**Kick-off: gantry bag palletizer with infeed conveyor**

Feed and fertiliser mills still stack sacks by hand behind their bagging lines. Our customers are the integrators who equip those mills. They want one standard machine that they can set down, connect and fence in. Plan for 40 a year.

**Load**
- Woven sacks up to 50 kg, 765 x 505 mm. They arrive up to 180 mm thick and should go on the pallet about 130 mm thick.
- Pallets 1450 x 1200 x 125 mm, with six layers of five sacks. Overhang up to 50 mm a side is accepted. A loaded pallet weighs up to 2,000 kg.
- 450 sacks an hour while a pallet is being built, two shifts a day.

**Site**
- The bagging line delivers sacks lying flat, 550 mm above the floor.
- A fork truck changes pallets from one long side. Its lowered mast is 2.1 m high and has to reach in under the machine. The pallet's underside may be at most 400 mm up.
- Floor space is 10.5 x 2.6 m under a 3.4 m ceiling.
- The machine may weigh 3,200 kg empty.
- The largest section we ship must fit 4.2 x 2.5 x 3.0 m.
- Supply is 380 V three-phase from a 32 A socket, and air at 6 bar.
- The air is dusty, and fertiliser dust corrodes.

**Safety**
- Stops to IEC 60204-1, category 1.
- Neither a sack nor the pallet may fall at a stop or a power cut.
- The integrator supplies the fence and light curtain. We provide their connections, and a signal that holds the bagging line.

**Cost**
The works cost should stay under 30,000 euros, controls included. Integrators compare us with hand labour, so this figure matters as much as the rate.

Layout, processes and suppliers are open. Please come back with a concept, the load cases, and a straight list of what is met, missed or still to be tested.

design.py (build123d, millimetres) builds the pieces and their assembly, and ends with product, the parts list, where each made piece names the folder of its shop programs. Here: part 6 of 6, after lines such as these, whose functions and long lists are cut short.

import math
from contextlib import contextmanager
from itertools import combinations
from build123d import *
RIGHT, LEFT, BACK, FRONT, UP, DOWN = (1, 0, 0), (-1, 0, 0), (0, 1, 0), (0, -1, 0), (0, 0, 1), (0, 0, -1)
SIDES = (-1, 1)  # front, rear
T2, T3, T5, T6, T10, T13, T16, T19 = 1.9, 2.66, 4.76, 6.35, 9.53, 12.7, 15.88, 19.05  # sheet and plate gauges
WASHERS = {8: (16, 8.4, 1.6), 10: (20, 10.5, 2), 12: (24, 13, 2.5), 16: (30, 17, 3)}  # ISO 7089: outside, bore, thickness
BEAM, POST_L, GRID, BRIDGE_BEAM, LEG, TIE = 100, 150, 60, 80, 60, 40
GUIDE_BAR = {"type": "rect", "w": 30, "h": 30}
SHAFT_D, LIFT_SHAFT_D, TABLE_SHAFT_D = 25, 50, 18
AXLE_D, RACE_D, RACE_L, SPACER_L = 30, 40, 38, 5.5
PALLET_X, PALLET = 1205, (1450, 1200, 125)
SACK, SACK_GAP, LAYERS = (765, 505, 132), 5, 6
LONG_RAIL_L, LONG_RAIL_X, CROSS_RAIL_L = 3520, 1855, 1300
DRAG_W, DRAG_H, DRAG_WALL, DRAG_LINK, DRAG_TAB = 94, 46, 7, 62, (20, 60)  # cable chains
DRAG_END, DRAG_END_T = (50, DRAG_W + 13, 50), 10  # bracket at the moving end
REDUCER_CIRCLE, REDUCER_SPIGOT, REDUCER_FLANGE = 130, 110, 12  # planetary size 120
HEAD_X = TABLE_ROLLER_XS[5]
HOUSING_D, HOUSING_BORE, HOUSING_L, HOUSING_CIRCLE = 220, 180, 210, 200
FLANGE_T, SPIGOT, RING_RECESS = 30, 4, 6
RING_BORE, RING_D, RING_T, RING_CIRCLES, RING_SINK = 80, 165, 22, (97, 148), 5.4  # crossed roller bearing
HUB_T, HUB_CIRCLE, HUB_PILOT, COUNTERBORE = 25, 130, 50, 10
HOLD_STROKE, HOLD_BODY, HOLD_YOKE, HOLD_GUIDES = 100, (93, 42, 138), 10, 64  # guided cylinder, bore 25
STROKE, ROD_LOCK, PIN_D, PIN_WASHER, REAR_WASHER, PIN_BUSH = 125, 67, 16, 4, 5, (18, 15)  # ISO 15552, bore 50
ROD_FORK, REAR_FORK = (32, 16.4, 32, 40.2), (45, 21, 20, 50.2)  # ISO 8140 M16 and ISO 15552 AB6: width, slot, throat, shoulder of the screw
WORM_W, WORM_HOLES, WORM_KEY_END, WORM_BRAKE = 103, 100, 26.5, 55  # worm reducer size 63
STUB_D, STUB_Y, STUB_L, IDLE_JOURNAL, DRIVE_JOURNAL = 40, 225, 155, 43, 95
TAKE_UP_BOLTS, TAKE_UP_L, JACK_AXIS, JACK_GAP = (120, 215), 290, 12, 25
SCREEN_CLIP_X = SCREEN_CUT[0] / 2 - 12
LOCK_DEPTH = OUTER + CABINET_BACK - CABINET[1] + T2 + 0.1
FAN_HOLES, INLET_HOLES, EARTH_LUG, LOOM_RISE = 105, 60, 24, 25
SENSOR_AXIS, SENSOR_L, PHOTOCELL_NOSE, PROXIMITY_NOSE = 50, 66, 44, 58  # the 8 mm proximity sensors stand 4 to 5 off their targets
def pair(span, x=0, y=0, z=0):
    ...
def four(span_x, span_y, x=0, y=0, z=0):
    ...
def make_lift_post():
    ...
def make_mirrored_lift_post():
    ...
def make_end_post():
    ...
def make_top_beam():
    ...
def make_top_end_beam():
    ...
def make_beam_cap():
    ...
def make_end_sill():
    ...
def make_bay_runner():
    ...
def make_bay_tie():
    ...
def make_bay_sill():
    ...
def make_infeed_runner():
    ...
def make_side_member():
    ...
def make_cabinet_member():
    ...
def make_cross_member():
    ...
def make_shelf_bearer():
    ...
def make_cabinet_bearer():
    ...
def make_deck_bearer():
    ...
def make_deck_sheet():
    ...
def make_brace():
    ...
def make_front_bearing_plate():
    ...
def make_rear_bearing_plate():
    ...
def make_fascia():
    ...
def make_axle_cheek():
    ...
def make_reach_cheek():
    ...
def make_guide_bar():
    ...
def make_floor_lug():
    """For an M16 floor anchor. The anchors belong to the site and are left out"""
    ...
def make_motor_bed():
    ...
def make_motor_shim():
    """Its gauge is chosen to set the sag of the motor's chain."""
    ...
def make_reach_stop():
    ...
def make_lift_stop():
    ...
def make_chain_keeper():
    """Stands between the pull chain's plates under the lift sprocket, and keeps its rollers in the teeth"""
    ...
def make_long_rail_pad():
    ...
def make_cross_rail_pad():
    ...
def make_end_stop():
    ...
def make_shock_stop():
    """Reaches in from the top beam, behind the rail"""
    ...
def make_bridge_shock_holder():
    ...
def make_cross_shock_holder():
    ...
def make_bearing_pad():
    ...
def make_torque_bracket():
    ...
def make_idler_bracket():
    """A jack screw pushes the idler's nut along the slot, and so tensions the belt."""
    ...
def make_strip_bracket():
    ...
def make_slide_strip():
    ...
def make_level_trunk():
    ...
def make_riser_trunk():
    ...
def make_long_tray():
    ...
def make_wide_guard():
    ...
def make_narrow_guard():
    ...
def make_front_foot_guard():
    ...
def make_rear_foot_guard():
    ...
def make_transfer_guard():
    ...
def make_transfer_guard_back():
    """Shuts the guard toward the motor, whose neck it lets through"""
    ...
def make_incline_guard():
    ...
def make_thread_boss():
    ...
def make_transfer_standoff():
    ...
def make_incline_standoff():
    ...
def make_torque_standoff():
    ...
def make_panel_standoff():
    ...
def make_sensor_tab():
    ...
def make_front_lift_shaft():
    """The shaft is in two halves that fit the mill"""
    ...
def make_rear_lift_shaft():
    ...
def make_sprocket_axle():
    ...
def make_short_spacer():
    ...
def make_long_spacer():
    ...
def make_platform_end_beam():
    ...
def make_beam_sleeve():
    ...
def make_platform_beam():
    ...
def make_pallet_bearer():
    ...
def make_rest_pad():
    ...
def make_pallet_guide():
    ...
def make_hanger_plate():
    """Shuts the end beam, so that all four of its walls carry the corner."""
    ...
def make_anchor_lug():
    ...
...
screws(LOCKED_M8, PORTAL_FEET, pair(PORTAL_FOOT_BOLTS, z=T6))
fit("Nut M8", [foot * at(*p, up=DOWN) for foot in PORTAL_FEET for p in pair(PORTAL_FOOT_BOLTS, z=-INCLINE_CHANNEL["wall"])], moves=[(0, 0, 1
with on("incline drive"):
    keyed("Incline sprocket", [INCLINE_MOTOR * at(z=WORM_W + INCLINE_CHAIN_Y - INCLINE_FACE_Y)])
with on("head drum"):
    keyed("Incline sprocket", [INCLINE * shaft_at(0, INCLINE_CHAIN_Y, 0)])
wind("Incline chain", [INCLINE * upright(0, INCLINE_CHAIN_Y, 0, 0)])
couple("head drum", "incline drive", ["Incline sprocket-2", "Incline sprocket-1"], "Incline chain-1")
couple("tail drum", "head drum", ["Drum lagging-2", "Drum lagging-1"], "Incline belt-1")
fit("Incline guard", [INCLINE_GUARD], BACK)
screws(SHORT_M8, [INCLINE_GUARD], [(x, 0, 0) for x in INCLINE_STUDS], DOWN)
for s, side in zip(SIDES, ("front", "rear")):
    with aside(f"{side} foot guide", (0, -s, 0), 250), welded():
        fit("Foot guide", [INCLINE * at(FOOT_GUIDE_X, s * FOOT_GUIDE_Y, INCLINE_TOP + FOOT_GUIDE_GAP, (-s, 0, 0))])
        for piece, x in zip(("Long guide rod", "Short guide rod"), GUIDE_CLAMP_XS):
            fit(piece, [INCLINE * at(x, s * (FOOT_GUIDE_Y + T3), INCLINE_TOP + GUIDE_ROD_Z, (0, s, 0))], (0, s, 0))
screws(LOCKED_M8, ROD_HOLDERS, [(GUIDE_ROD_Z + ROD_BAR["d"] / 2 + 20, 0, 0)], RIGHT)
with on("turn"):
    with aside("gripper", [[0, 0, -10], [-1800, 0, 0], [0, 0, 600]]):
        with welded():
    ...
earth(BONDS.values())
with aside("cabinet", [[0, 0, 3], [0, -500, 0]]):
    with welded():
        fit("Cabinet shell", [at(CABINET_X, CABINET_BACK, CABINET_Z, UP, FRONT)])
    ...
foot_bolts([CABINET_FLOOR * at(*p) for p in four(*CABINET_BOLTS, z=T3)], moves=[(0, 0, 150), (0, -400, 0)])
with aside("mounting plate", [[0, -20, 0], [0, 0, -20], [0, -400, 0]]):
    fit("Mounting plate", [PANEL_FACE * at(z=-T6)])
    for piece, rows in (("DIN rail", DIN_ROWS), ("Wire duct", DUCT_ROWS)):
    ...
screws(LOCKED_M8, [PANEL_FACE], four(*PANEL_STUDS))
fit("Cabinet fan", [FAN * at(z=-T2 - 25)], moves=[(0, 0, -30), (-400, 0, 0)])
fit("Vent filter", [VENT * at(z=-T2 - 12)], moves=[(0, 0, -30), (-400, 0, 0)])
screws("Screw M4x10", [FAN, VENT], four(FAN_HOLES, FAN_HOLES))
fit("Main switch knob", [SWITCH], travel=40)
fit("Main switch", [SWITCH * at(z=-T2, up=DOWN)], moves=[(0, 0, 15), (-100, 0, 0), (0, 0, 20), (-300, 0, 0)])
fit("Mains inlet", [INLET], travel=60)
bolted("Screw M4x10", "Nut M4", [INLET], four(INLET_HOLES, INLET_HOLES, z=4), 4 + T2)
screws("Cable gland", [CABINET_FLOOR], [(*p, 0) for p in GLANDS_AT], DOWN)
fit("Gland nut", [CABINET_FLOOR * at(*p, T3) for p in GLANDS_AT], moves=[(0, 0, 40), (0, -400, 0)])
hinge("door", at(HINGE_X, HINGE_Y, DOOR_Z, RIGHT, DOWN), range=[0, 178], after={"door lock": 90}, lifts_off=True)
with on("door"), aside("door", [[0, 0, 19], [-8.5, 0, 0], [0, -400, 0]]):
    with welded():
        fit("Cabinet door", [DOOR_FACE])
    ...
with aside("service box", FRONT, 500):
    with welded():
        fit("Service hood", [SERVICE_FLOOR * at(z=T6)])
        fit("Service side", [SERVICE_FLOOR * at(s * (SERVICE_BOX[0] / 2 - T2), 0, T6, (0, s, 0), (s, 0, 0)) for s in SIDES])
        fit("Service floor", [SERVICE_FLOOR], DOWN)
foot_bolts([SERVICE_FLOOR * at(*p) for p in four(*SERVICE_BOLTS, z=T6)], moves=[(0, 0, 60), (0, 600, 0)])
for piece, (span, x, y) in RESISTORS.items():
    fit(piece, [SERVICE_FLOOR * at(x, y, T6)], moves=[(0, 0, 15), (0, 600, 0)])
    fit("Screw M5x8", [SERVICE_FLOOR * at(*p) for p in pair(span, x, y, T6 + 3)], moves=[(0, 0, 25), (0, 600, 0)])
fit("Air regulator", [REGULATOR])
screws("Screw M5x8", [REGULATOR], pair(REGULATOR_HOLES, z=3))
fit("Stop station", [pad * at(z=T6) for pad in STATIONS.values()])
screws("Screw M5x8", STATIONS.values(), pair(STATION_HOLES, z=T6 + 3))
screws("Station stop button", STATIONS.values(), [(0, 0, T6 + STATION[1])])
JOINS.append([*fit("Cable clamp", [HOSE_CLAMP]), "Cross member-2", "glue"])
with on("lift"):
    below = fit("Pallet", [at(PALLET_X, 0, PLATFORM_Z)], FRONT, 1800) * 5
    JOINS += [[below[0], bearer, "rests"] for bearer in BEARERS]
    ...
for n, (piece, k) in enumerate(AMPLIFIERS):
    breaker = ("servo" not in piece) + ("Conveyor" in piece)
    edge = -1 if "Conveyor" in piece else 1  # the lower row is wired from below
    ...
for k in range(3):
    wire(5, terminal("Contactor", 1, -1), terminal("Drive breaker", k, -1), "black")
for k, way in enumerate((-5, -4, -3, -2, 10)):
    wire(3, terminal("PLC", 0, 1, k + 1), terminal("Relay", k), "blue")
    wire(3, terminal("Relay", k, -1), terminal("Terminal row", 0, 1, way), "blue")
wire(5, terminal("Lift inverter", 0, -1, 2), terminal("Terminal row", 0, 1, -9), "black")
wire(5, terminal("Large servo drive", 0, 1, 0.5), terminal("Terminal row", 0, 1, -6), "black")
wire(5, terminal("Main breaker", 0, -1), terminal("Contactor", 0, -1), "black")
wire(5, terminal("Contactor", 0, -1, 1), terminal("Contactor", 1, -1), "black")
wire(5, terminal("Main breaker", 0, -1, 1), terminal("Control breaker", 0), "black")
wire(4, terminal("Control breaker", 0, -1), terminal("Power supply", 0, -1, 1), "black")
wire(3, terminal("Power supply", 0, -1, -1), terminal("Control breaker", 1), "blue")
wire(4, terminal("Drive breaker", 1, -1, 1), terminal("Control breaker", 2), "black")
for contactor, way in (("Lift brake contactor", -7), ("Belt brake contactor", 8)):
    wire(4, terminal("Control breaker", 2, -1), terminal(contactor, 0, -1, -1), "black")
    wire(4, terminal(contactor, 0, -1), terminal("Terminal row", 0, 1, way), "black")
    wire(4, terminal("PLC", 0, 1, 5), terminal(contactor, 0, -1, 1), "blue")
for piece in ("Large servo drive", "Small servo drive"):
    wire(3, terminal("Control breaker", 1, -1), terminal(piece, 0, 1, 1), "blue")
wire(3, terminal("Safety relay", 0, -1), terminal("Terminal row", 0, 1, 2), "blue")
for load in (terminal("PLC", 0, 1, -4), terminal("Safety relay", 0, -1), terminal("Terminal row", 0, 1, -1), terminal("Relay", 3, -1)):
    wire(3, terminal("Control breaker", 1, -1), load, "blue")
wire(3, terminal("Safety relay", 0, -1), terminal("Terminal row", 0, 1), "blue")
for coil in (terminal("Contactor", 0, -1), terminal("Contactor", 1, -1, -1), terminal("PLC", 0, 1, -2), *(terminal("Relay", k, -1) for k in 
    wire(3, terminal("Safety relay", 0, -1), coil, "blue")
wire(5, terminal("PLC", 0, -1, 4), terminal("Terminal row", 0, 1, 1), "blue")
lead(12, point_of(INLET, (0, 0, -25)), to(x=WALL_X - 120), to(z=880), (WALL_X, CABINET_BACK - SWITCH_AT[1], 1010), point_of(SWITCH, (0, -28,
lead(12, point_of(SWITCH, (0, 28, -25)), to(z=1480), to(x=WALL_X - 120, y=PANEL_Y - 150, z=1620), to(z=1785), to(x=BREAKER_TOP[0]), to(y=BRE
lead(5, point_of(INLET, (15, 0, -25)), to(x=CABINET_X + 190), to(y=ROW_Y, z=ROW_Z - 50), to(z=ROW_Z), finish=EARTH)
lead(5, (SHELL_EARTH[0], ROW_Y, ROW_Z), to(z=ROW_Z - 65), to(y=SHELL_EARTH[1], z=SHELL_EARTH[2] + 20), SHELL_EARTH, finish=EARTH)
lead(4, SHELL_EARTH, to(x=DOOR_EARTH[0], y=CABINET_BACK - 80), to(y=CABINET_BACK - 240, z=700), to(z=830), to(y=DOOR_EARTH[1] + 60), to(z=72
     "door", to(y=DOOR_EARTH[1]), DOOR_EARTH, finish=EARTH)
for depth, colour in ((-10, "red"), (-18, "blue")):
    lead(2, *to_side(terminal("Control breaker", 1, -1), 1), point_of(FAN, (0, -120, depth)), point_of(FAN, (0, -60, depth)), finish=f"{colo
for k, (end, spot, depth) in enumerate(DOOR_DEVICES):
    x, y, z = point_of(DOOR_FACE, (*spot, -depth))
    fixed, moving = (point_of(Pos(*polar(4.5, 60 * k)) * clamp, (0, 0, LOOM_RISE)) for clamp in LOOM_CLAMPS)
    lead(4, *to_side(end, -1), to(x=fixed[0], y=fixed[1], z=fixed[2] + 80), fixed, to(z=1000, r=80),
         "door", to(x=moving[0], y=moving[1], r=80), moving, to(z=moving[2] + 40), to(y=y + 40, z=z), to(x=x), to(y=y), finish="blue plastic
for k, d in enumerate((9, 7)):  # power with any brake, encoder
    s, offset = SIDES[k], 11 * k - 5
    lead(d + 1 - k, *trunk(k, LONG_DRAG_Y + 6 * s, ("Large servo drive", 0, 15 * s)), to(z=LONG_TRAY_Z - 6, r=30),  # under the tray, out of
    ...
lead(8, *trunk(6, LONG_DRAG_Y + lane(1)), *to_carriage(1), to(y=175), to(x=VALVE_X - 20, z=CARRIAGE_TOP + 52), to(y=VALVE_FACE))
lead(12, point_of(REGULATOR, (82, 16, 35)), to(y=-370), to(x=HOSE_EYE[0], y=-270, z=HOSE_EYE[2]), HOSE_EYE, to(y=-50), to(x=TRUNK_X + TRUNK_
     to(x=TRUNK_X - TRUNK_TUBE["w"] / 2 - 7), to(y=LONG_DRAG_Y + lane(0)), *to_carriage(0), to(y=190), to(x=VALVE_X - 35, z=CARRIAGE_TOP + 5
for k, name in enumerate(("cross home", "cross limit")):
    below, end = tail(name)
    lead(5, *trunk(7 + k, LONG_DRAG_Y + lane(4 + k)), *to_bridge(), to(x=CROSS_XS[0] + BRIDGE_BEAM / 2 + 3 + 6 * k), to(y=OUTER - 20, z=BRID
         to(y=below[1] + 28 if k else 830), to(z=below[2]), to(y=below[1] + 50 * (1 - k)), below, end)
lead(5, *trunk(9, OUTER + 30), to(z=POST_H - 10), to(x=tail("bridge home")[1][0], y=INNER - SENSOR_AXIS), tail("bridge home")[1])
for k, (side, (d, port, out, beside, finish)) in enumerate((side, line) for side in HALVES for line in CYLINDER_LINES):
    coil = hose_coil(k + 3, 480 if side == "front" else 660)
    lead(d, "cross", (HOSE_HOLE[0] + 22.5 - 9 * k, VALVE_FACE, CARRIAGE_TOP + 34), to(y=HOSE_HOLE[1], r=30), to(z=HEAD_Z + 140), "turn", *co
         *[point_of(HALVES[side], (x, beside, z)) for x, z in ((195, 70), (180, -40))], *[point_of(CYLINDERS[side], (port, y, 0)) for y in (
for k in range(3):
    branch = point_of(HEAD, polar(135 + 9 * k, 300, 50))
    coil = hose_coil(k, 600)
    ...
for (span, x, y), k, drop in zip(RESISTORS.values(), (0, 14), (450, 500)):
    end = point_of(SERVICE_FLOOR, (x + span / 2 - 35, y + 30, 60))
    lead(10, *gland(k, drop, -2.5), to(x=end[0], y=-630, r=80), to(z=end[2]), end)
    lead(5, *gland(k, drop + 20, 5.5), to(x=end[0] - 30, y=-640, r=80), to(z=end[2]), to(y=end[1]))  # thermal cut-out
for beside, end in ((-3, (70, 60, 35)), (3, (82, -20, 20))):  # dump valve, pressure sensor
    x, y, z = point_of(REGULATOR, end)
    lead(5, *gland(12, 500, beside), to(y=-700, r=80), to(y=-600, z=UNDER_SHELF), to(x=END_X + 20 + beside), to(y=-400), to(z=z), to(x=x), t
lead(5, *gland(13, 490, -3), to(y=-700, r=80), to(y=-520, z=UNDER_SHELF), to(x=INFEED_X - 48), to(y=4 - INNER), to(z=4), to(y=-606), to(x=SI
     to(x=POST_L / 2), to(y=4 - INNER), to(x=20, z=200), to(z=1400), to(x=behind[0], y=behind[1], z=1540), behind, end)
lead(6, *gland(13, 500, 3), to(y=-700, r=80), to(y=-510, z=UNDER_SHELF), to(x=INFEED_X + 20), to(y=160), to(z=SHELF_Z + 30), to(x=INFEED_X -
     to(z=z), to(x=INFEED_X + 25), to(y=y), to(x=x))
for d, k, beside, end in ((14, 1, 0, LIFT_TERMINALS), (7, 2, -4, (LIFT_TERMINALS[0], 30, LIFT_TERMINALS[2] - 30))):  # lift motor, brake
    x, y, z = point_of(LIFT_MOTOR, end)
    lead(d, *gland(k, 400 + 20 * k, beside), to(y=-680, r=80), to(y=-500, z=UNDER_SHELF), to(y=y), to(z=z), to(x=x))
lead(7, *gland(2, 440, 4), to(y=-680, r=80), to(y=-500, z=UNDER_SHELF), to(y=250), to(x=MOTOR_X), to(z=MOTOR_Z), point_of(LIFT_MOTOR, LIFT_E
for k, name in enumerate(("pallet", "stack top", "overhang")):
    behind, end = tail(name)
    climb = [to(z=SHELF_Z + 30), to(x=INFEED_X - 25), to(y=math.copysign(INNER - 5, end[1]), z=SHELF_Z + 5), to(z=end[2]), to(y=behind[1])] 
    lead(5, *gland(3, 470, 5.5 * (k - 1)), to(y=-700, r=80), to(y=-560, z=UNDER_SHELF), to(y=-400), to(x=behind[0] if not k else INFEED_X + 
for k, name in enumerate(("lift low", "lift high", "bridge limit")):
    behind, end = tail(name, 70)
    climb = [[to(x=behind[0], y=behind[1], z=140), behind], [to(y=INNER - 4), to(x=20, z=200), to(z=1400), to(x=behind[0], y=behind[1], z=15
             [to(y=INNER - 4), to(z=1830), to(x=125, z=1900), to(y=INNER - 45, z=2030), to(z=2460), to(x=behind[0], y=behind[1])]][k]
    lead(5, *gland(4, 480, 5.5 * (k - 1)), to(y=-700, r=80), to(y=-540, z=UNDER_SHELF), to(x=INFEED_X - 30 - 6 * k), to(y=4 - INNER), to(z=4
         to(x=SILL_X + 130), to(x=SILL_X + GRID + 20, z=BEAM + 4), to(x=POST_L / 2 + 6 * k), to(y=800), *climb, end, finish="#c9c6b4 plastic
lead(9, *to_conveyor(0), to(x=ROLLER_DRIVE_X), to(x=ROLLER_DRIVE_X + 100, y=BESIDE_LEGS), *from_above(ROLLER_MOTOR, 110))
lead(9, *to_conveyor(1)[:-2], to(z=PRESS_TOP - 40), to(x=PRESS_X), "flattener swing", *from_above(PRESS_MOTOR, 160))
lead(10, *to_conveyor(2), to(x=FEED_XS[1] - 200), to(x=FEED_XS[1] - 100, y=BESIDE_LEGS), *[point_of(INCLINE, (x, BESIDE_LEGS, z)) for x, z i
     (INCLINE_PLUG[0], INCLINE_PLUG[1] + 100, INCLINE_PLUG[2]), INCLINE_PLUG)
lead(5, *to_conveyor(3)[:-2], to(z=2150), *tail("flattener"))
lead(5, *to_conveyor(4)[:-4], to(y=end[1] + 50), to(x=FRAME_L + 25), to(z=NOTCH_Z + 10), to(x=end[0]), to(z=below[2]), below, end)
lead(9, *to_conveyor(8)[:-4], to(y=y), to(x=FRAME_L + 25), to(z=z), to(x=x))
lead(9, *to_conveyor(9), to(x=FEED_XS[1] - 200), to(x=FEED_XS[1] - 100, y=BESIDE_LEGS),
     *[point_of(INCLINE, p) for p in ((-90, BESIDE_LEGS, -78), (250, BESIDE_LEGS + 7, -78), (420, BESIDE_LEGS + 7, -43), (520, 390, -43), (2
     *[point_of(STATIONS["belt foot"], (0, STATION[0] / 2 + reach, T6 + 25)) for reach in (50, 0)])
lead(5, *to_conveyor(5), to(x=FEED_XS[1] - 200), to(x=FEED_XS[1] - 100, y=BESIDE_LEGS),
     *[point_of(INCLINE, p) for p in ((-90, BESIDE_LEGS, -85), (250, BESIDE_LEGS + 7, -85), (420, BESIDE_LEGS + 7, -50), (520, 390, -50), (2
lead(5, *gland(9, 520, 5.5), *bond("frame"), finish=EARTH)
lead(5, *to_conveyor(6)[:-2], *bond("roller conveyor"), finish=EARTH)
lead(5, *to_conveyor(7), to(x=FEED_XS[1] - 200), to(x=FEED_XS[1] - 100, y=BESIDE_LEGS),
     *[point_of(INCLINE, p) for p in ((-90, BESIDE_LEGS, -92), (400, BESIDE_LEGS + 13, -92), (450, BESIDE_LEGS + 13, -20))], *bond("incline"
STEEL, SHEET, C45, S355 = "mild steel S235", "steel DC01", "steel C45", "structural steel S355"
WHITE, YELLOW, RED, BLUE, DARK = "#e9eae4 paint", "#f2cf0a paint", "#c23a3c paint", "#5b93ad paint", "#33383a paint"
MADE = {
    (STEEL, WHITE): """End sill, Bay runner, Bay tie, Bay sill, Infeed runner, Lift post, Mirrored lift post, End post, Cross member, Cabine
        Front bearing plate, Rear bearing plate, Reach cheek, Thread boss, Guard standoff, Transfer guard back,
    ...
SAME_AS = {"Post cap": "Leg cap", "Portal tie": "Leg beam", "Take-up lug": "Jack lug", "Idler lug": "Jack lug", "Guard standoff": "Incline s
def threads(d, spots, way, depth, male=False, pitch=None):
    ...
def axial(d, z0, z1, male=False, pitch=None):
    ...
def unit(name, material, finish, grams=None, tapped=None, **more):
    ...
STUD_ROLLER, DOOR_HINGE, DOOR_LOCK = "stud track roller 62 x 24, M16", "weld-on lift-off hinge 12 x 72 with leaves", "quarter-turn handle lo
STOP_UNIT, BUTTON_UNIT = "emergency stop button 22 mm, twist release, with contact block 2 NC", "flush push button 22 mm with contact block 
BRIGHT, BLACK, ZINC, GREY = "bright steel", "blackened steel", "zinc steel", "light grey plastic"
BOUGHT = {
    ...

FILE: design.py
    **{f"Washer M{d}": {"bought": f"ISO7089 M{d}"} for d in WASHERS},
    "Long cable carrier": unit("cable drag chain 80 x 36 inside, radius 75", "PA6", "black plastic"),
    "Cross cable carrier": unit("cable drag chain 80 x 36 inside, radius 85", "PA6", "black plastic"),
    "Carrier end bracket": unit("end bracket for a drag chain 80 x 36", "aluminium", "black anodised aluminium", None, threads(6, [(0, s * DRAG_TAB[1] / 2, 0) for s in SIDES], DOWN, DRAG_END_T)),
    "Photocell": unit("diffuse photoelectric sensor M18, range set up to 2 m, 24 V, PNP", "brass", "black plastic", 60, axial(18, PHOTOCELL_NOSE - SENSOR_L, T5, True, 1)),
    "Proximity sensor": unit("inductive home and limit sensor M18, 8 mm, 24 V, PNP", "brass", "black plastic", 60, axial(18, PROXIMITY_NOSE - SENSOR_L, T5, True, 1)),
    "Final limit sensor": unit("fail-safe inductive sensor M18, 8 mm, 24 V, two safety outputs", "brass", "black plastic", 80, axial(18, PROXIMITY_NOSE - SENSOR_L, T5, True, 1)),
    "Sensor nut": unit("sensor nut M18 x 1", "brass", ZINC, None, axial(18, 0, 4, pitch=1)),
    "DIN rail": unit("top-hat rail 35 x 7.5, 480 long", "steel", ZINC),
    "Wire duct": unit("slotted wiring duct 30 x 50, 480 long", "PVC", GREY),
    "Main breaker": unit("circuit breaker, 3 poles, 32 A", "PA6", GREY, 350),
    "Drive breaker": unit("circuit breaker, 3 poles, 16 A", "PA6", GREY, 350),
    "Control breaker": unit("circuit breaker, 2 poles, 6 A", "PA6", GREY, 240),
    "Contactor": unit("contactor, 3 poles, 32 A, coil 24 V", "PA6", GREY, 400),
    **{f"{drive} brake contactor": unit("mini contactor, 3 poles, 400 V 9 A AC-3, coil 24 V, with mirror contact", "PA6", GREY, 220) for drive in ("Lift", "Belt")},
    "Safety relay": unit("two-channel safety relay 24 V, with instant contacts and contacts delayed by 0.6 s", "PA6", "yellow plastic", 320),
    "Power supply": unit("DIN rail power supply 24 V 240 W, 10 A, for two phases", "PA6", GREY, 1000),
    "PLC": unit("PLC 24 V, 40 inputs, 24 outputs, three pulse axes", "ABS", "dark grey plastic", 900),
    "Relay": unit("interface relay 24 V with socket", "PA6", "blue plastic", 70),
    "Terminal row": unit("terminal blocks, 76 ways with earth terminals, and partitions round the 380 V ways", "PA6", GREY, 800),
    "Large servo drive": unit("servo amplifier 380 V, 5.4 A, 16 A peak, with brake output and brake chopper", "ABS", "dark grey plastic", 2300),
    "Small servo drive": unit("servo amplifier 380 V, 3.5 A, 10 A peak, with brake output", "ABS", "dark grey plastic", 1500),
    "Lift inverter": unit("frequency inverter 380 V, 13 A, with brake chopper", "ABS", "dark grey plastic", 3500),
    "Conveyor inverter": unit("frequency inverter 380 V, 3.7 A", "ABS", "dark grey plastic", 1100),
    "Braking resistor": unit("enclosed braking resistor 75 ohm, 1 kW, with thermal cut-out", "aluminium", "aluminium", 2500),
    "Bridge braking resistor": unit("enclosed braking resistor 100 ohm, 500 W, with thermal cut-out", "aluminium", "aluminium", 1500),
    "Cabinet fan": unit("fan 120 mm, 24 V 4 W", "PA6", "black plastic", 160, threads(4, four(FAN_HOLES, FAN_HOLES), UP, 25)),
    "Vent filter": unit("dust filter cassette with mat, 120 mm", "PA6", "black plastic", 50, threads(4, four(FAN_HOLES, FAN_HOLES), UP, 12)),
    "Door gasket": unit("self-adhesive EPDM foam strip 12 x 6", "foam", "black rubber"),
    "Trunk seal": unit("self-adhesive foam cable entry plate, 10 thick", "foam", "black rubber"),
    "Main switch": unit("main switch body, 3 poles, 32 A", "PA6", GREY, 150, axial(22, 0, 14, pitch=1.5)),
    "Main switch knob": unit("padlockable main switch knob, 22 mm", "PA6", "red plastic", 60, axial(22, -13, 0, True, 1.5)),
    "Mains inlet": unit("CEE mains inlet socket, 5 poles, 380 V 32 A", "PA6", "red plastic", 250),
    "Cable gland": unit("nylon gland M25 x 1.5, with an insert for its cables", "PA6", "black plastic", None, axial(25, -10, 0, True, 1.5)),
    "Grommet": unit("push-in grommet for a 40 mm hole", "rubber", "black rubber"),
    "Trunk grommet": unit("self-adhesive rubber edge strip, 590 long", "rubber", "black rubber"),
    "Cable clip": unit("self-adhesive cable clip 24 x 20", "PA6", "white plastic"),
    "Gland nut": unit("gland lock nut M25 x 1.5", "PA6", "black plastic", None, axial(25, 0, 6, pitch=1.5)),
    "Touch panel": unit("touch panel 7 inch, 24 V", "ABS", "#b9bab4 plastic", 700, threads(4, pair(2 * SCREEN_CLIP_X, z=-32), UP, 8)),
    "Touch panel glass": unit("touch panel 7 inch, 24 V", "glass", "#47524f plastic"),
    "Touch panel clip": unit("mounting clip for a touch panel", "steel", ZINC),
    "Emergency stop": unit(STOP_UNIT, "PA6", "red plastic", 40, axial(22, -13, 0, True, 1.5)),
    "Push button": unit(BUTTON_UNIT, "PA6", "white plastic", 15, axial(22, -13, 0, True, 1.5)),
    "Stop contact block": unit(STOP_UNIT, "PA6", GREY, 40, axial(22, 0, 14, pitch=1.5)),
    "Contact block": unit(BUTTON_UNIT, "PA6", GREY, 40, axial(22, 0, 14, pitch=1.5)),
    "Earth stud": unit("weld-on earth stud M6 x 14", STEEL, "copper", None, axial(6, 2, 16, True)),
    "Earth lug": unit("toothed earth ring lug M6", "copper", ZINC),
    "Cable clamp": unit("adhesive cable clamp for a 20 mm loom", "PA6", "black plastic"),
    "Hinge pin half": unit(DOOR_HINGE + ", pin half", STEEL, WHITE),
    "Hinge socket half": unit(DOOR_HINGE + ", socket half", STEEL, WHITE),
    "Door lock case": unit(DOOR_LOCK, "zinc", "chrome", None, axial(22, -18, 0, True, 1.5)),
    "Door lock handle": unit(DOOR_LOCK, "zinc", "chrome", None, axial(6, -LOCK_DEPTH, 15 - LOCK_DEPTH)),
    "Lock tongue": unit("ramped cam for a quarter-turn lock, 39 long", "steel", ZINC),
    "Lock nut": unit("panel lock nut M22 x 1.5", "steel", ZINC, None, axial(22, 0, 5, pitch=1.5)),
    "Pallet": unit("wooden pallet 1450 x 1200", "pine", "pine", prop=True),
    "Sack": unit("woven sack of feed, 40 kg", "fabric", "#d9c9a0 plastic", 40000, prop=True),
}


JACK_THREAD = threads(12, [(JACK_AXIS, 0, GUIDE_BAR["h"] / 2)], DOWN, GUIDE_BAR["h"])
JAMMED = {"Jack lug": JACK_THREAD, "Take-up lug": JACK_THREAD, "Idler lug": JACK_THREAD, "Rest pad": axial(20, 0, T16)}  # tapped holes under jam nuts


def pieces():
    listed = {}
    for (material, finish), names in MADE.items():
        for name in (name.strip() for name in names.split(",")):
            listed[name] = {"folder": SAME_AS.get(name, name).lower().replace(" ", "_").replace("-", "_"), "material": material, "finish": finish}
    for name in PLACES:
        kind, _, size = name.split(",")[0].rpartition(" ")
        standard = {"Screw": "ISO4762", "Bolt": "ISO4017", "Set screw": "ISO4026", "Nut": "ISO4032"}.get(kind)
        if standard:
            listed[name] = {"bought": f"{standard} {size}", "finish": BLACK}
    for name, tapped in JAMMED.items():
        listed[name]["threads"] = tapped
    return listed | BOUGHT


def fits(*seats):
    """A piece's tolerances, from a point on each seat and its band."""
    return {"general": "ISO 2768-mK", "features": [{"at": list(point), "size": band} for point, band in seats]}


SOLIDS = {}


def copies(piece, shape):
    placed = [spot * shape for spot in PLACES[piece]]
    SOLIDS.update({f"{piece}-{k + 1}": copy for k, copy in enumerate(placed)})
    return placed


def seams(names):
    """The welds of a weldment: between all its pieces that meet along a seam."""
    boxes = {name: SOLIDS[name].bounding_box() for name in names}
    welds = []
    for a, b in combinations(names, 2):
        shared = sorted(min(p, q) - max(u, v) for p, q, u, v in zip(boxes[a].max, boxes[b].max, boxes[a].min, boxes[b].min))
        if shared[0] > -0.3 and shared[1] > 3 and SOLIDS[a].distance_to(SOLIDS[b]) < 0.3:
            welds.append([b, a, "weld"])
    return welds


if __name__ == "__main__":
    assembly = Compound(children=[
        *copies("End sill", make_end_sill()),  # End sill
        *copies("Bay runner", make_bay_runner()),  # Bay runner
        *copies("Bay tie", make_bay_tie()),  # Bay tie
        *copies("Bay sill", make_bay_sill()),  # Bay sill
        *copies("Infeed runner", make_infeed_runner()),  # Infeed runner
        *copies("Lift post", make_lift_post()),  # Lift post
        *copies("Mirrored lift post", make_mirrored_lift_post()),  # Mirrored lift post
        *copies("End post", make_end_post()),  # End post
        *copies("Cross member", make_cross_member()),  # Cross member
        *copies("Cabinet member", make_cabinet_member()),  # Cabinet member
        *copies("Side member", make_side_member()),  # Side member
        *copies("Front bearing plate", make_front_bearing_plate()),  # Front bearing plate
        *copies("Rear bearing plate", make_rear_bearing_plate()),  # Rear bearing plate
        *copies("Floor lug", make_floor_lug()),  # Floor lug
        *copies("Cabinet bearer", make_cabinet_bearer()),  # Cabinet bearer
        *copies("Shelf bearer", make_shelf_bearer()),  # Shelf bearer
        *copies("Motor bed", make_motor_bed()),  # Motor bed
        *copies("Deck bearer", make_deck_bearer()),  # Deck bearer
        *copies("Thread boss", make_thread_boss()),  # Thread boss
        *copies("Deck sheet", make_deck_sheet()),  # Deck sheet
        *copies("Top beam", make_top_beam()),  # Top beam
        *copies("Top end beam", make_top_end_beam()),  # Top end beam
        *copies("Beam cap", make_beam_cap()),  # Beam cap
        *copies("Brace", make_brace()),  # Brace
        *copies("Reach cheek", make_reach_cheek()),  # Reach cheek
        *copies("Axle cheek", make_axle_cheek()),  # Axle cheek
        *copies("Fascia", make_fascia()),  # Fascia
        *copies("Guide bar", make_guide_bar()),  # Guide bar
        *copies("Idler bracket", make_idler_bracket()),  # Idler bracket
        *copies("Strip bracket", make_strip_bracket()),  # Strip bracket
        *copies("Slide strip", make_slide_strip()),  # Slide strip
        *copies("Bearing pad", make_bearing_pad()),  # Bearing pad
        *copies("Torque bracket", make_torque_bracket()),  # Torque bracket
        *copies("Lift stop", make_lift_stop()),  # Lift stop
        *copies("Reach stop", make_reach_stop()),  # Reach stop
        *copies("Chain keeper", make_chain_keeper()),  # Chain keeper
        *copies("Long rail pad", make_long_rail_pad()),  # Long rail pad
        *copies("End stop", make_end_stop()),  # End stop
        *copies("Shock stop", make_shock_stop()),  # Shock stop
        *copies("Level trunk", make_level_trunk()),  # Level trunk
        *copies("Riser trunk", make_riser_trunk()),  # Riser trunk
        *copies("Transfer standoff", make_transfer_standoff()),  # Transfer standoff
        *copies("Sensor tab", make_sensor_tab()),  # Sensor tab
        *copies("Earth stud", make_earth_stud()),  # Earth stud
        *copies("Long tray", make_long_tray()),  # Long tray
        *copies("Transfer guard back", make_transfer_guard_back()),  # Transfer guard back
        *copies("Grommet", make_grommet()),  # Grommet
        *copies("Trunk grommet", make_trunk_grommet()),  # Trunk grommet
        *copies("Cable clip", make_cable_clip()),  # Cable clip
        *copies("Proximity sensor", make_proximity_sensor()),  # Proximity sensor
        *copies("Final limit sensor", make_proximity_sensor()),  # Final limit sensor
        *copies("Sensor nut", make_sensor_nut()),  # Sensor nut
        *copies("Photocell", make_photocell()),  # Photocell
        *copies("Buffer", make_buffer()),  # Buffer
        *copies("Front lift shaft", make_front_lift_shaft()),  # Front lift shaft
        *copies("Lift coupling", make_lift_coupling()),  # Lift coupling
        *copies("Rear lift shaft", make_rear_lift_shaft()),  # Rear lift shaft
        *copies("Key 14", make_key(LIFT_SHAFT_D)),  # Key 14
        *copies("Set screw M8x8, thread lock", make_set_screw(8, 8)),  # Set screw M8x8, thread lock
        *copies("Lift sprocket", make_lift_sprocket()),  # Lift sprocket
        *copies("Square bearing housing", make_square_bearing_housing()),  # Square bearing housing
        *copies("Square bearing ring", make_square_bearing_ring()),  # Square bearing ring
        *copies("Set screw M6x6, thread lock", make_set_screw(6, 6)),  # Set screw M6x6, thread lock
        *copies("Bolt M14x35", make_hex_bolt(14, 35)),  # Bolt M14x35
        *copies("Heavy bearing housing", make_heavy_bearing_housing()),  # Heavy bearing housing
        *copies("Heavy bearing ring", make_heavy_bearing_ring()),  # Heavy bearing ring
        *copies("Bolt M16x40", make_hex_bolt(16, 40)),  # Bolt M16x40
        *copies("Transfer sprocket", make_transfer_sprocket()),  # Transfer sprocket
        *copies("Motor shim", make_motor_shim()),  # Motor shim
        *copies("Lift gearmotor case", make_lift_gearmotor_case()),  # Lift gearmotor case
        *copies("Lift gearmotor output", make_lift_gearmotor_output()),  # Lift gearmotor output
        *copies("Bolt M16x45", make_hex_bolt(16, 45)),  # Bolt M16x45
        *copies("Motor sprocket", make_motor_sprocket()),  # Motor sprocket
        *copies("Platform beam", make_platform_beam()),  # Platform beam
        *copies("Pallet bearer", make_pallet_bearer()),  # Pallet bearer
        *copies("Platform end beam", make_platform_end_beam()),  # Platform end beam
        *copies("Beam sleeve", make_beam_sleeve()),  # Beam sleeve
        *copies("Rest pad", make_rest_pad()),  # Rest pad
        *copies("Anchor lug", make_anchor_lug()),  # Anchor lug
        *copies("Hanger plate", make_hanger_plate()),  # Hanger plate
        *copies("Reach lug", make_reach_lug()),  # Reach lug
        *copies("Tail lug", make_tail_lug()),  # Tail lug
        *copies("Pallet guide", make_pallet_guide()),  # Pallet guide
        *copies("Rest foot", make_rest_foot()),  # Rest foot
        *copies("Nut M20", make_nut(20)),  # Nut M20
        *copies("Wheel holder", make_wheel_holder()),  # Wheel holder
        *copies("Guide roller stud", make_guide_roller_stud()),  # Guide roller stud
        *copies("Guide roller", make_guide_roller()),  # Guide roller
        *copies("Holder shim", make_holder_shim()),  # Holder shim
        *copies("Thick washer", make_thick_washer()),  # Thick washer
        *copies("Bolt M12x130, thread lock", make_hex_bolt(12, 130)),  # Bolt M12x130, thread lock
        *copies("Bolt M12x120", make_hex_bolt(12, 120)),  # Bolt M12x120
        *copies("Chain anchor", make_chain_anchor()),  # Chain anchor
        *copies("Bolt M12x130, class 10.9", make_hex_bolt(12, 130)),  # Bolt M12x130, class 10.9
        *copies("Head sprocket race", make_head_sprocket_race()),  # Head sprocket race
        *copies("Head sprocket", make_head_sprocket()),  # Head sprocket
        *copies("Long spacer", make_long_spacer()),  # Long spacer
        *copies("Short spacer", make_short_spacer()),  # Short spacer
        *copies("Sprocket axle", make_sprocket_axle()),  # Sprocket axle
        *copies("Nut M24, thread lock", make_nut(24)),  # Nut M24, thread lock
        *copies("Chain yoke", make_chain_yoke()),  # Chain yoke
        *copies("Front lift chains", make_front_lift_chains()),  # Front lift chains
        *copies("Front foot guard", make_front_foot_guard()),  # Front foot guard
        *copies("Screw M6x10, thread lock", make_cap_screw(6, 10)),  # Screw M6x10, thread lock

        *copies("Narrow guard", make_narrow_guard()),  # Narrow guard
        *copies("Wide guard", make_wide_guard()),  # Wide guard
        *copies("Rear lift chains", make_rear_lift_chains()),  # Rear lift chains
        *copies("Rear foot guard", make_rear_foot_guard()),  # Rear foot guard
        *copies("Transfer chain", make_transfer_chain()),  # Transfer chain
        *copies("Transfer guard", make_transfer_guard()),  # Transfer guard
        *copies("Screw M8x16, thread lock", make_cap_screw(8, 16)),  # Screw M8x16, thread lock
        *copies("Long rail block", make_rail_block()),  # Long rail block
        *copies("Long rail", make_long_rail()),  # Long rail
        *copies("Long rail bedding", make_rail_bedding(LONG_RAIL_L)),  # Long rail bedding
        *copies("Block bedding", make_block_bedding()),  # Block bedding
        *copies("Front torque shaft", make_front_torque_shaft()),  # Front torque shaft
        *copies("Key 8", make_key(SHAFT_D)),  # Key 8
        *copies("Torque coupling", make_torque_coupling()),  # Torque coupling
        *copies("Rear torque shaft", make_rear_torque_shaft()),  # Rear torque shaft
        *copies("Bridge gearmotor case", make_bridge_gearmotor_case()),  # Bridge gearmotor case
        *copies("Bridge gearmotor output", make_bridge_gearmotor_output()),  # Bridge gearmotor output
        *copies("Belt pulley", make_belt_pulley()),  # Belt pulley
        *copies("Oval bearing housing", make_oval_bearing_housing()),  # Oval bearing housing
        *copies("Oval bearing ring", make_oval_bearing_ring()),  # Oval bearing ring
        *copies("Bolt M14x30", make_hex_bolt(14, 30)),  # Bolt M14x30
        *copies("Screw M8x20, thread lock", make_cap_screw(8, 20)),  # Screw M8x20, thread lock
        *copies("Idler sleeve", make_idler_sleeve()),  # Idler sleeve
        *copies("Idler pulley", make_idler_pulley()),  # Idler pulley
        *copies("Bolt M16x90", make_hex_bolt(16, 90)),  # Bolt M16x90
        *copies("Washer M16", make_washer(16)),  # Washer M16
        *copies("Nut M16, thread lock", make_nut(16)),  # Nut M16, thread lock
        *copies("Bolt M8x80", make_hex_bolt(8, 80)),  # Bolt M8x80
        *copies("Long cable carrier", make_long_cable_carrier()),  # Long cable carrier
        *copies("Screw M6x16, thread lock", make_cap_screw(6, 16)),  # Screw M6x16, thread lock
        *copies("Nut M6", make_nut(6)),  # Nut M6
        *copies("Bridge tray beam", make_bridge_tray_beam()),  # Bridge tray beam
        *copies("Bridge boss", make_thread_boss()),  # Bridge boss
        *copies("Bridge end beam", make_bridge_end_beam()),  # Bridge end beam
        *copies("Bridge beam", make_bridge_beam()),  # Bridge beam
        *copies("Bridge foot", make_bridge_foot()),  # Bridge foot
        *copies("Bridge dog", make_bridge_dog()),  # Bridge dog
        *copies("Bridge shock holder", make_bridge_shock_holder()),  # Bridge shock holder
        *copies("Cross shock holder", make_cross_shock_holder()),  # Cross shock holder
        *copies("Bridge shock absorber", make_shock_absorber("Bridge")),  # Bridge shock absorber
        *copies("Bridge shock nut", make_shock_nut("Bridge")),  # Bridge shock nut
        *copies("Cross shock absorber", make_shock_absorber("Cross")),  # Cross shock absorber
        *copies("Cross shock nut", make_shock_nut("Cross")),  # Cross shock nut
        *copies("Cross rail pad", make_cross_rail_pad()),  # Cross rail pad
        *copies("Servo plate", make_servo_plate()),  # Servo plate
        *copies("Idler plate", make_idler_plate()),  # Idler plate
        *copies("Idler lug", make_jack_lug()),  # Idler lug
        *copies("Cross tray", make_cross_tray()),  # Cross tray
        *copies("Tray end", make_tray_end()),  # Tray end
        *copies("Bridge tow arm", make_bridge_tow_arm()),  # Bridge tow arm
        *copies("Carrier end bracket", make_carrier_end_bracket()),  # Carrier end bracket
        *copies("Screw M6x12, thread lock", make_cap_screw(6, 12)),  # Screw M6x12, thread lock
        *copies("Lock washer", make_lock_washer()),  # Lock washer
        *copies("Bolt M10x25", make_hex_bolt(10, 25)),  # Bolt M10x25
        *copies("Cross rail block", make_rail_block()),  # Cross rail block
        *copies("Cross rail", make_cross_rail()),  # Cross rail
        *copies("Cross rail bedding", make_rail_bedding(CROSS_RAIL_L)),  # Cross rail bedding
        *copies("Cross gearmotor case", make_cross_gearmotor_case()),  # Cross gearmotor case
        *copies("Cross gearmotor output", make_cross_gearmotor_output()),  # Cross gearmotor output
        *copies("Cross cable carrier", make_cross_cable_carrier()),  # Cross cable carrier
        *copies("Bridge belt", make_bridge_belt()),  # Bridge belt
        *copies("Belt clamp", make_belt_clamp()),  # Belt clamp
        *copies("Washer M8", make_washer(8)),  # Washer M8
        *copies("Cross plate", make_cross_plate()),  # Cross plate
        *copies("Cross dog", make_cross_dog()),  # Cross dog
        *copies("Turn gearmotor case", make_turn_gearmotor_case()),  # Turn gearmotor case
        *copies("Turn gearmotor output", make_turn_gearmotor_output()),  # Turn gearmotor output
        *copies("Turn flange", make_turn_flange()),  # Turn flange
        *copies("Long key", make_key(SHAFT_D, long=True)),  # Long key
        *copies("Screw M8x25, thread lock", make_cap_screw(8, 25)),  # Screw M8x25, thread lock
        *copies("Turn housing", make_turn_housing()),  # Turn housing
        *copies("Screw M8x45, thread lock", make_cap_screw(8, 45)),  # Screw M8x45, thread lock
        *copies("Stop sleeve", make_stop_sleeve()),  # Stop sleeve
        *copies("Screw M8x65, thread lock", make_cap_screw(8, 65)),  # Screw M8x65, thread lock
        *copies("Turn bearing outer ring", make_turn_bearing_outer_ring()),  # Turn bearing outer ring
        *copies("Turn bearing inner ring", make_turn_bearing_inner_ring()),  # Turn bearing inner ring
        *copies("Screw M5x25, thread lock", make_cap_screw(5, 25)),  # Screw M5x25, thread lock
        *copies("Turn hub", make_turn_hub()),  # Turn hub
        *copies("Screw M5x20, thread lock", make_cap_screw(5, 20)),  # Screw M5x20, thread lock
        *copies("Cross tow arm", make_cross_tow_arm()),  # Cross tow arm
        *copies("Valve bank", make_valve_bank()),  # Valve bank
        *copies("Valve cover half", make_valve_cover_half()),  # Valve cover half
        *copies("Valve cover end", make_valve_cover_end()),  # Valve cover end
        *copies("Cross belt", make_cross_belt()),  # Cross belt
        *copies("Table side", make_table_side()),  # Table side
        *copies("Table front", make_table_front()),  # Table front
        *copies("Table back", make_table_back()),  # Table back
        *copies("Table lug", make_table_lug()),  # Table lug
        *copies("Washer M10", make_washer(10)),  # Washer M10
        *copies("Front conveyor side", make_front_conveyor_side()),  # Front conveyor side
        *copies("Rear conveyor side", make_rear_conveyor_side()),  # Rear conveyor side
        *copies("Leg cap", make_leg_cap()),  # Leg cap
        *copies("Conveyor leg", make_conveyor_leg()),  # Conveyor leg
        *copies("Leg foot", make_leg_foot()),  # Leg foot
        *copies("Leg tie", make_leg_tie()),  # Leg tie
        *copies("Leg beam", make_leg_beam()),  # Leg beam
        *copies("Conveyor stay", make_conveyor_stay()),  # Conveyor stay
        *copies("Conveyor drive plate", make_conveyor_drive_plate()),  # Conveyor drive plate
        *copies("Guard standoff", make_incline_standoff()),  # Guard standoff
        *copies("Chain trough", make_chain_trough()),  # Chain trough
        *copies("Roller gearmotor case", make_worm_gearmotor_case()),  # Roller gearmotor case
        *copies("Roller gearmotor output", make_roller_gearmotor_output()),  # Roller gearmotor output
        *copies("Screw M8x120, thread lock", make_cap_screw(8, 120)),  # Screw M8x120, thread lock
        *copies("Roller drive sprocket", make_roller_drive_sprocket()),  # Roller drive sprocket
        *copies("Link roller axle", make_roller_axle()),  # Link roller axle
        *copies("Link roller", make_link_roller()),  # Link roller
        *copies("Feed roller axle", make_roller_axle()),  # Feed roller axle
        *copies("Feed roller", make_feed_roller()),  # Feed roller
        *copies("Bolt M16x30", make_hex_bolt(16, 30)),  # Bolt M16x30
        *copies("Table roller axle", make_roller_axle()),  # Table roller axle
        *copies("Table roller", make_table_roller()),  # Table roller
        *copies("Table belt", make_table_belt()),  # Table belt
        *copies("Table drive plate", make_table_drive_plate()),  # Table drive plate
        *copies("Table gearmotor case", make_table_gearmotor_case()),  # Table gearmotor case
        *copies("Table gearmotor output", make_table_gearmotor_output()),  # Table gearmotor output
        *copies("Key 6", make_key(TABLE_SHAFT_D)),  # Key 6
        *copies("Table sprocket", make_table_sprocket()),  # Table sprocket
        *copies("Table chain", make_table_chain()),  # Table chain
        *copies("Chain loop", make_chain_loop()),  # Chain loop
        *copies("Roller drive chain", make_roller_drive_chain()),  # Roller drive chain
        *copies("Roller drive guard", make_roller_drive_guard()),  # Roller drive guard
        *copies("Low side guide", make_low_side_guide()),  # Low side guide
        *copies("High side guide", make_high_side_guide()),  # High side guide
        *copies("Mirrored high side guide", make_mirrored_high_side_guide()),  # Mirrored high side guide
        *copies("Guide flare", make_guide_flare()),  # Guide flare
        *copies("Guide rib", make_guide_rib()),  # Guide rib
        *copies("Guide stiffener", make_guide_stiffener()),  # Guide stiffener
        *copies("Nut M8", make_nut(8)),  # Nut M8
        *copies("Flattener foot", make_flattener_foot()),  # Flattener foot
        *copies("Flattener post", make_flattener_post()),  # Flattener post
        *copies("Pivot post", make_pivot_post()),  # Pivot post
        *copies("Post sleeve", make_post_sleeve()),  # Post sleeve
        *copies("Post cap", make_leg_cap()),  # Post cap
        *copies("Flattener beam", make_flattener_beam()),  # Flattener beam
        *copies("Portal tie", make_leg_beam()),  # Portal tie
        *copies("Jack lug", make_jack_lug()),  # Jack lug
        *copies("Bolt M12x80", make_hex_bolt(12, 80)),  # Bolt M12x80
        *copies("Nut M12", make_nut(12)),  # Nut M12
        *copies("Pivot sleeve", make_pivot_sleeve()),  # Pivot sleeve
        *copies("Flattener arm", make_flattener_arm()),  # Flattener arm
        *copies("Pivot bush", make_pivot_bush()),  # Pivot bush
        *copies("Pivot bar", make_pivot_bar()),  # Pivot bar
        *copies("Torque standoff", make_torque_standoff()),  # Torque standoff
        *copies("Flattener drum", make_flattener_drum()),  # Flattener drum
        *copies("Flattener disc", make_flattener_disc()),  # Flattener disc
        *copies("Flattener shaft", make_flattener_shaft()),  # Flattener shaft
        *copies("Flattener gearmotor case", make_worm_gearmotor_case()),  # Flattener gearmotor case
        *copies("Flattener gearmotor output", make_flattener_gearmotor_output()),  # Flattener gearmotor output
        *copies("Front incline side", make_front_incline_side()),  # Front incline side
        *copies("Rear incline side", make_rear_incline_side()),  # Rear incline side
        *copies("Bed tie", make_bed_tie()),  # Bed tie
        *copies("Slider bed", make_slider_bed()),  # Slider bed
        *copies("Tall leg", make_tall_leg()),  # Tall leg
        *copies("Middle leg", make_middle_leg()),  # Middle leg
        *copies("Short leg", make_short_leg()),  # Short leg
        *copies("Cross brace", make_cross_brace()),  # Cross brace
        *copies("Splice plate", make_splice_plate()),  # Splice plate
        *copies("Take-up lug", make_jack_lug()),  # Take-up lug
        *copies("Rod holder", make_rod_holder()),  # Rod holder
        *copies("Drum tube", make_drum_tube()),  # Drum tube
        *copies("Drum disc", make_drum_disc()),  # Drum disc
        *copies("Drum stub", make_drum_stub()),  # Drum stub
        *copies("Drive stub", make_drive_stub()),  # Drive stub
        *copies("Drum lagging", make_drum_lagging()),  # Drum lagging
        *copies("Take-up plate", make_take_up_plate()),  # Take-up plate
        *copies("Washer M12", make_washer(12)),  # Washer M12
        *copies("Bolt M12x40, thread lock", make_hex_bolt(12, 40)),  # Bolt M12x40, thread lock
        *copies("Incline belt", make_incline_belt()),  # Incline belt
        *copies("Portal foot", make_portal_foot()),  # Portal foot
        *copies("Portal post", make_portal_post()),  # Portal post
        *copies("Portal beam", make_portal_beam()),  # Portal beam
        *copies("Incline drive plate", make_incline_drive_plate()),  # Incline drive plate
        *copies("Incline standoff", make_incline_standoff()),  # Incline standoff
        *copies("Incline gearmotor case", make_worm_gearmotor_case(WORM_BRAKE)),  # Incline gearmotor case
        *copies("Incline gearmotor output", make_incline_gearmotor_output()),  # Incline gearmotor output
        *copies("Incline sprocket", make_incline_sprocket()),  # Incline sprocket
        *copies("Incline chain", make_incline_chain()),  # Incline chain
        *copies("Incline guard", make_incline_guard()),  # Incline guard
        *copies("Foot guide", make_foot_guide()),  # Foot guide
        *copies("Long guide rod", make_long_guide_rod()),  # Long guide rod
        *copies("Short guide rod", make_short_guide_rod()),  # Short guide rod
        *copies("Gripper plate", make_gripper_plate()),  # Gripper plate
        *copies("Gripper end", make_gripper_end()),  # Gripper end
        *copies("Cylinder lug", make_cylinder_lug()),  # Cylinder lug
        *copies("Turn stop", make_turn_stop()),  # Turn stop
        *copies("Clevis bush", make_clevis_bush()),  # Clevis bush
        *copies("Cylinder barrel", make_cylinder_barrel()),  # Cylinder barrel
        *copies("Cylinder rod", make_cylinder_rod()),  # Cylinder rod
        *copies("Pivot washer", make_pivot_washer(PIN_WASHER)),  # Pivot washer
        *copies("Rear pivot washer", make_pivot_washer(REAR_WASHER)),  # Rear pivot washer
        *copies("Pivot screw", make_pivot_screw(ROD_FORK)),  # Pivot screw
        *copies("Rear pivot screw", make_pivot_screw(REAR_FORK)),  # Rear pivot screw
        *copies("Pivot nut", make_pivot_nut()),  # Pivot nut
        *copies("Claw shaft", make_claw_shaft()),  # Claw shaft
        *copies("Claw lever", make_claw_lever()),  # Claw lever
        *copies("Tine", make_tine()),  # Tine
        *copies("Bolt M14x40, thread lock", make_hex_bolt(14, 40)),  # Bolt M14x40, thread lock
        *copies("Nut M14", make_nut(14)),  # Nut M14
        *copies("Hold-down bracket", make_hold_down_bracket()),  # Hold-down bracket
        *copies("Hold-down cylinder", make_hold_down_cylinder()),  # Hold-down cylinder
        *copies("Hold-down rod", make_hold_down_rod()),  # Hold-down rod
        *copies("Screw M5x50, thread lock", make_cap_screw(5, 50)),  # Screw M5x50, thread lock
        *copies("Hold-down plate", make_hold_down_plate()),  # Hold-down plate
        *copies("Button screw M6x10", make_button_screw()),  # Button screw M6x10
        *copies("Sack stop", make_sack_stop()),  # Sack stop
        *copies("Earth lug", make_earth_lug()),  # Earth lug
        *copies("Cabinet shell", make_cabinet_shell()),  # Cabinet shell
        *copies("Panel standoff", make_panel_standoff()),  # Panel standoff
        *copies("Cabinet floor", make_cabinet_floor()),  # Cabinet floor
        *copies("Cabinet roof", make_cabinet_roof()),  # Cabinet roof
        *copies("Cabinet rail", make_cabinet_rail()),  # Cabinet rail
        *copies("Hinge pin half", make_hinge_pin_half()),  # Hinge pin half
        *copies("Cable clamp", make_cable_clamp()),  # Cable clamp
        *copies("Door gasket", make_door_gasket()),  # Door gasket
        *copies("Trunk seal", make_trunk_seal()),  # Trunk seal
        *copies("Mounting plate", make_mounting_plate()),  # Mounting plate
        *copies("DIN rail", make_din_rail()),  # DIN rail
        *copies("Screw M5x8", make_cap_screw(5, 8)),  # Screw M5x8
        *copies("Wire duct", make_wire_duct()),  # Wire duct
        *copies("Main breaker", make_module("Main breaker")),  # Main breaker
        *copies("Drive breaker", make_module("Drive breaker")),  # Drive breaker
        *copies("Contactor", make_module("Contactor")),  # Contactor
        *copies("Lift brake contactor", make_module("Lift brake contactor")),  # Lift brake contactor
        *copies("Belt brake contactor", make_module("Belt brake contactor")),  # Belt brake contactor
        *copies("Safety relay", make_module("Safety relay")),  # Safety relay
        *copies("Power supply", make_module("Power supply")),  # Power supply
        *copies("PLC", make_module("PLC")),  # PLC
        *copies("Relay", make_module("Relay")),  # Relay
        *copies("Control breaker", make_module("Control breaker")),  # Control breaker
        *copies("Terminal row", make_module("Terminal row")),  # Terminal row
        *copies("Large servo drive", make_drive("Large servo drive")),  # Large servo drive
        *copies("Screw M5x10", make_cap_screw(5, 10)),  # Screw M5x10
        *copies("Small servo drive", make_drive("Small servo drive")),  # Small servo drive
        *copies("Lift inverter", make_drive("Lift inverter")),  # Lift inverter
        *copies("Conveyor inverter", make_drive("Conveyor inverter")),  # Conveyor inverter
        *copies("Cabinet fan", make_cabinet_fan()),  # Cabinet fan
        *copies("Vent filter", make_vent_filter()),  # Vent filter
        *copies("Screw M4x10", make_cap_screw(4, 10)),  # Screw M4x10
        *copies("Main switch knob", make_main_switch_knob()),  # Main switch knob
        *copies("Main switch", make_main_switch()),  # Main switch
        *copies("Mains inlet", make_mains_inlet()),  # Mains inlet
        *copies("Nut M4", make_nut(4)),  # Nut M4
        *copies("Cable gland", make_cable_gland()),  # Cable gland
        *copies("Gland nut", make_gland_nut()),  # Gland nut
        *copies("Cabinet door", make_cabinet_door()),  # Cabinet door
        *copies("Hinge socket half", make_hinge_socket_half()),  # Hinge socket half
        *copies("Touch panel", make_touch_panel()),  # Touch panel
        *copies("Touch panel glass", make_touch_panel_glass()),  # Touch panel glass
        *copies("Touch panel clip", make_touch_panel_clip()),  # Touch panel clip
        *copies("Emergency stop", make_emergency_stop()),  # Emergency stop
        *copies("Stop contact block", make_contact_block()),  # Stop contact block
        *copies("Push button", make_push_button()),  # Push button
        *copies("Contact block", make_contact_block()),  # Contact block
        *copies("Door lock case", make_door_lock_case()),  # Door lock case
        *copies("Door lock handle", make_door_lock_handle()),  # Door lock handle
        *copies("Lock nut", make_lock_nut()),  # Lock nut
        *copies("Lock tongue", make_lock_tongue()),  # Lock tongue
        *copies("Service hood", make_service_hood()),  # Service hood
        *copies("Service side", make_service_side()),  # Service side
        *copies("Service floor", make_service_floor()),  # Service floor
        *copies("Braking resistor", make_braking_resistor("Braking resistor")),  # Braking resistor
        *copies("Bridge braking resistor", make_braking_resistor("Bridge braking resistor")),  # Bridge braking resistor
        *copies("Air regulator", make_air_regulator()),  # Air regulator
        *copies("Regulator bracket", make_regulator_bracket()),  # Regulator bracket
        *copies("Station pad", make_station_pad()),  # Station pad
        *copies("Stop station", make_stop_station()),  # Stop station
        *copies("Station stop button", make_emergency_stop()),  # Station stop button
        *copies("Pallet", make_pallet()),  # Pallet
        *copies("Sack", make_sack()),  # Sack
    ])

    product = {
        "name": "Gantry bag palletizer with conveyor",
        "yearly": 40,
        "pieces": pieces(),
        "bodies": BODIES,
        "joins": JOINS + [weld for names in WELDMENTS for weld in seams(names)],
        # Each range is the axis' own. Over the table the PLC swings the claws only with the tines in line with the gaps between the rollers,
        # it keeps the stack's top under the tines, and it bars the far front corner to a head turned askew; these interlocks are not listed
        "joints": sorted(JOINTS, key=lambda joint: list(BODIES).index(joint["moves"])),
        "stops": STOPS,
        "loops": LOOPS,
        "couples": COUPLES,
        "drives": [
            {"joint": "bridge", "by": ["Bridge gearmotor case-1", "Bridge gearmotor output-1"], "rated": 880, "peak": 2300, "speed": 1500, "brake": True},
            {"joint": "cross", "by": ["Cross gearmotor case-1", "Cross gearmotor output-1"], "rated": 550, "peak": 1200, "speed": 1000, "brake": True},
            {"joint": "turn", "by": ["Turn gearmotor case-1", "Turn gearmotor output-1"], "rated": 110, "peak": 220, "speed": 180},
            {"joint": "lift", "by": ["Lift gearmotor case-1", "Lift gearmotor output-1"], "rated": 34000, "peak": 50000, "speed": 99, "brake": True},
            {"joint": "front cylinder", "by": ["Cylinder barrel-1", "Cylinder rod-1"], "rated": 990, "peak": 1178, "speed": 400},
            {"joint": "rear cylinder", "by": ["Cylinder barrel-2", "Cylinder rod-2"], "rated": 990, "peak": 1178, "speed": 400},
            {"joint": "hold-down", "by": ["Hold-down cylinder-1", "Hold-down rod-1"], "rated": 450, "peak": 590, "speed": 300},  # both cylinders
            {"joint": "table drive", "by": ["Table gearmotor case-1", "Table gearmotor output-1"], "rated": 9, "peak": 14, "speed": 1120},
            {"joint": "roller drive", "by": ["Roller gearmotor case-1", "Roller gearmotor output-1"], "rated": 33, "peak": 50, "speed": 1120},
            {"joint": "flattener drum", "by": ["Flattener gearmotor case-1", "Flattener gearmotor output-1"], "rated": 110, "peak": 165, "speed": 280},
            {"joint": "incline drive", "by": ["Incline gearmotor case-1", "Incline gearmotor output-1"], "rated": 115, "peak": 170, "speed": 420, "brake": True},
        ],
        "tools": [
            {"on": "Gripper plate-1", "at": point_of(HEAD, (0, 0, -T10)), "payload_kg": 50},
        ],
        "carries": [{"on": BEARERS, "newtons": 20000}],  # a full pallet

        # Rails: 380 V, three phases, 32 A (22 A drawn): mains inlet, main switch, main breaker, both contactors in series, three 16 A drive breakers.
        #   Earth goes from the inlet to the terminal row, and on to the studs of cabinet, door, frame, roller conveyor and incline (gland 10).
        #   24 V, 10 A (5 A drawn): control breaker 1, power supply, control breaker 2; for PLC, touch panel, safety relay, relays, valves, servo brakes, sensors and fan.
        #   Air, 5 to 8 bar: coupling plug, hand valve, filter regulator, dump valve, hose 12 x 9 through both cable chains to the valve bank;
        #   from there four hoses to the claws' cylinders, two behind check valves to the hold-down cylinders, and one, unswitched, that keeps the rod locks open.
        # Bridge servo 1.5 kW, 14 A peak, its brake (24 V, 0.8 A) and encoder: large servo drive; 4 x 1.5 + 2 x 0.5 mm2 and 3 pairs by trunk, under the long tray and through the end beam.
        #   Its braking resistor, 7.5 A peak: that drive's chopper; 3 x 1.5 mm2 (gland 15).
        # Cross servo 750 W, 9 A peak, its brake (24 V, 0.4 A) and encoder: small servo drive 1; 4 x 1.5 + 2 x 0.5 mm2 and 3 pairs by trunk and long cable chain.
        # Turn servo 750 W, 9 A peak, and its encoder: small servo drive 2; 4 x 1.5 mm2 and 3 pairs by trunk and both cable chains.
        # Lift motor 4 kW, 8.8 A, its encoder and the braking resistor: lift inverter; 4 x 2.5 mm2 (gland 2), 4 pairs (gland 3), 3 x 1.5 mm2 (gland 1).
        # Lift brake and incline brake, 380 V, spring applied: a brake contactor each, fed behind the main contactors by control breaker 3, with its mirror contact on a PLC input;
        #   3 x 0.75 mm2 (gland 3), and 2 x 0.75 mm2 in the incline motor's cable.
        # Roller and flattener motors 0.75 kW, 2 A, incline motor 1.1 kW, 2.7 A, and table motor 0.2 kW, 0.7 A: conveyor inverters 1 to 4; 4 x 1.5 mm2 each (glands 6 to 8, 11).
        # Hold-down and claw valves: relays 1 to 3 and 5, fed by the safety relay; with the four reed switches 10 x 0.34 mm2 by trunk and both cable chains.
        #   Relay 1 opens both claws, relay 2 shuts them, relay 3 lowers the hold-down, relay 5 raises it. Without current all three valves stay as they are,
        #   so that no stop or power cut swings the claws, and the check valves keep the hold-down pressed.
        #   Relay 4 tells the bagging line to wait. Dump valve: safety relay; 4 x 0.34 mm2 (gland 13).
        # Sensors to PLC inputs, 3 x 0.34 mm2 each: cross home, cross limit, bridge home (trunk); pallet, stack top, overhang (gland 4);
        #   lift low, lift high, bridge limit (gland 5); flattener, belt foot, table (gland 9); air pressure (gland 13).
        # Safety chain, two channels: the stop buttons on the door, at the belt's foot (gland 12) and at the rear, the lift's final limit (both gland 14),
        #   the resistors' cut-outs (glands 1 and 15), and the site's fence and light curtain at the terminal row.
        #   At once the safety relay cuts the valves' coils and the dump valve, so that the claws' cylinders are vented and their rods locked, and starts every drive's stop ramp
        #   (bridge 0.4 s, lift 0.1 s). After 0.6 s it drops both contactors, and so all motors and brakes: stop category 1 of IEC 60204-1.
        # Touch panel and four push buttons: PLC, by the door loom. Fan: control breaker 2.
        "cables": CABLES,
        "order": BENCHES[0],
        "show": [
            {"move": {"front cylinder": -STROKE, "rear cylinder": -STROKE, "lift": 45}, "seconds": 0.5},
            {"move": {"incline drive": -600, "roller drive": -1620, "table drive": -1620, "flattener drum": 335, "lift": 190}, "seconds": 1.5},
            {"move": {"front cylinder": 0, "rear cylinder": 0, "hold-down": 50, "lift": 235}, "seconds": 0.5},
            {"move": {"bridge": -1200, "lift": 350, "incline drive": -1080, "roller drive": -2900, "flattener drum": 600}, "seconds": 1.4},
            {"move": {"bridge": PALLET_X - HEAD_X, "cross": -(SACK[1] + SACK_GAP) / 2, "turn": 90, "lift": 465}, "seconds": 1.2},
            {"move": {"front cylinder": -STROKE, "rear cylinder": -STROKE, "hold-down": HOLD_STROKE}, "seconds": 0.5},
            {"move": {"front cylinder": 0, "rear cylinder": 0, "hold-down": 0, "bridge": -1200, "cross": 0, "turn": 0}, "seconds": 0.8},
            {"move": {"bridge": 0}, "seconds": 1},
        ],
        "tolerances": {
            "Turn flange": fits(((RING_D / 2, 0, RING_RECESS / 2), "H7"), ((REDUCER_SPIGOT / 2, 0, FLANGE_T + 1), "H7"), (((HOUSING_BORE - 0.1) / 2, 0, FLANGE_T + 1), "h7")),
            "Turn housing": fits(((HOUSING_BORE / 2, 0, SPIGOT), "H8")),
            "Turn hub": fits(((-SHAFT_D / 2, 0, HUB_T), "H7"), (((RING_BORE - 0.02) / 2, 0, HUB_T + RING_T / 2), "h7"), ((HUB_PILOT / 2, 0, -1), "h8")),
            "Sprocket axle": fits((((AXLE_D - 0.02) / 2, 0, BEAM / 2), "h7")),
            **{stub: fits(((STUB_L + IDLE_JOURNAL / 2, 0, (0.02 - SHAFT_D) / 2), "js7")) for stub in ("Drum stub", "Drive stub")},
        },
        # The mass is an estimate for the machine without its load.
        "spec": {"grams": 2850000, "volts": 380, "watts": 9800},
    }
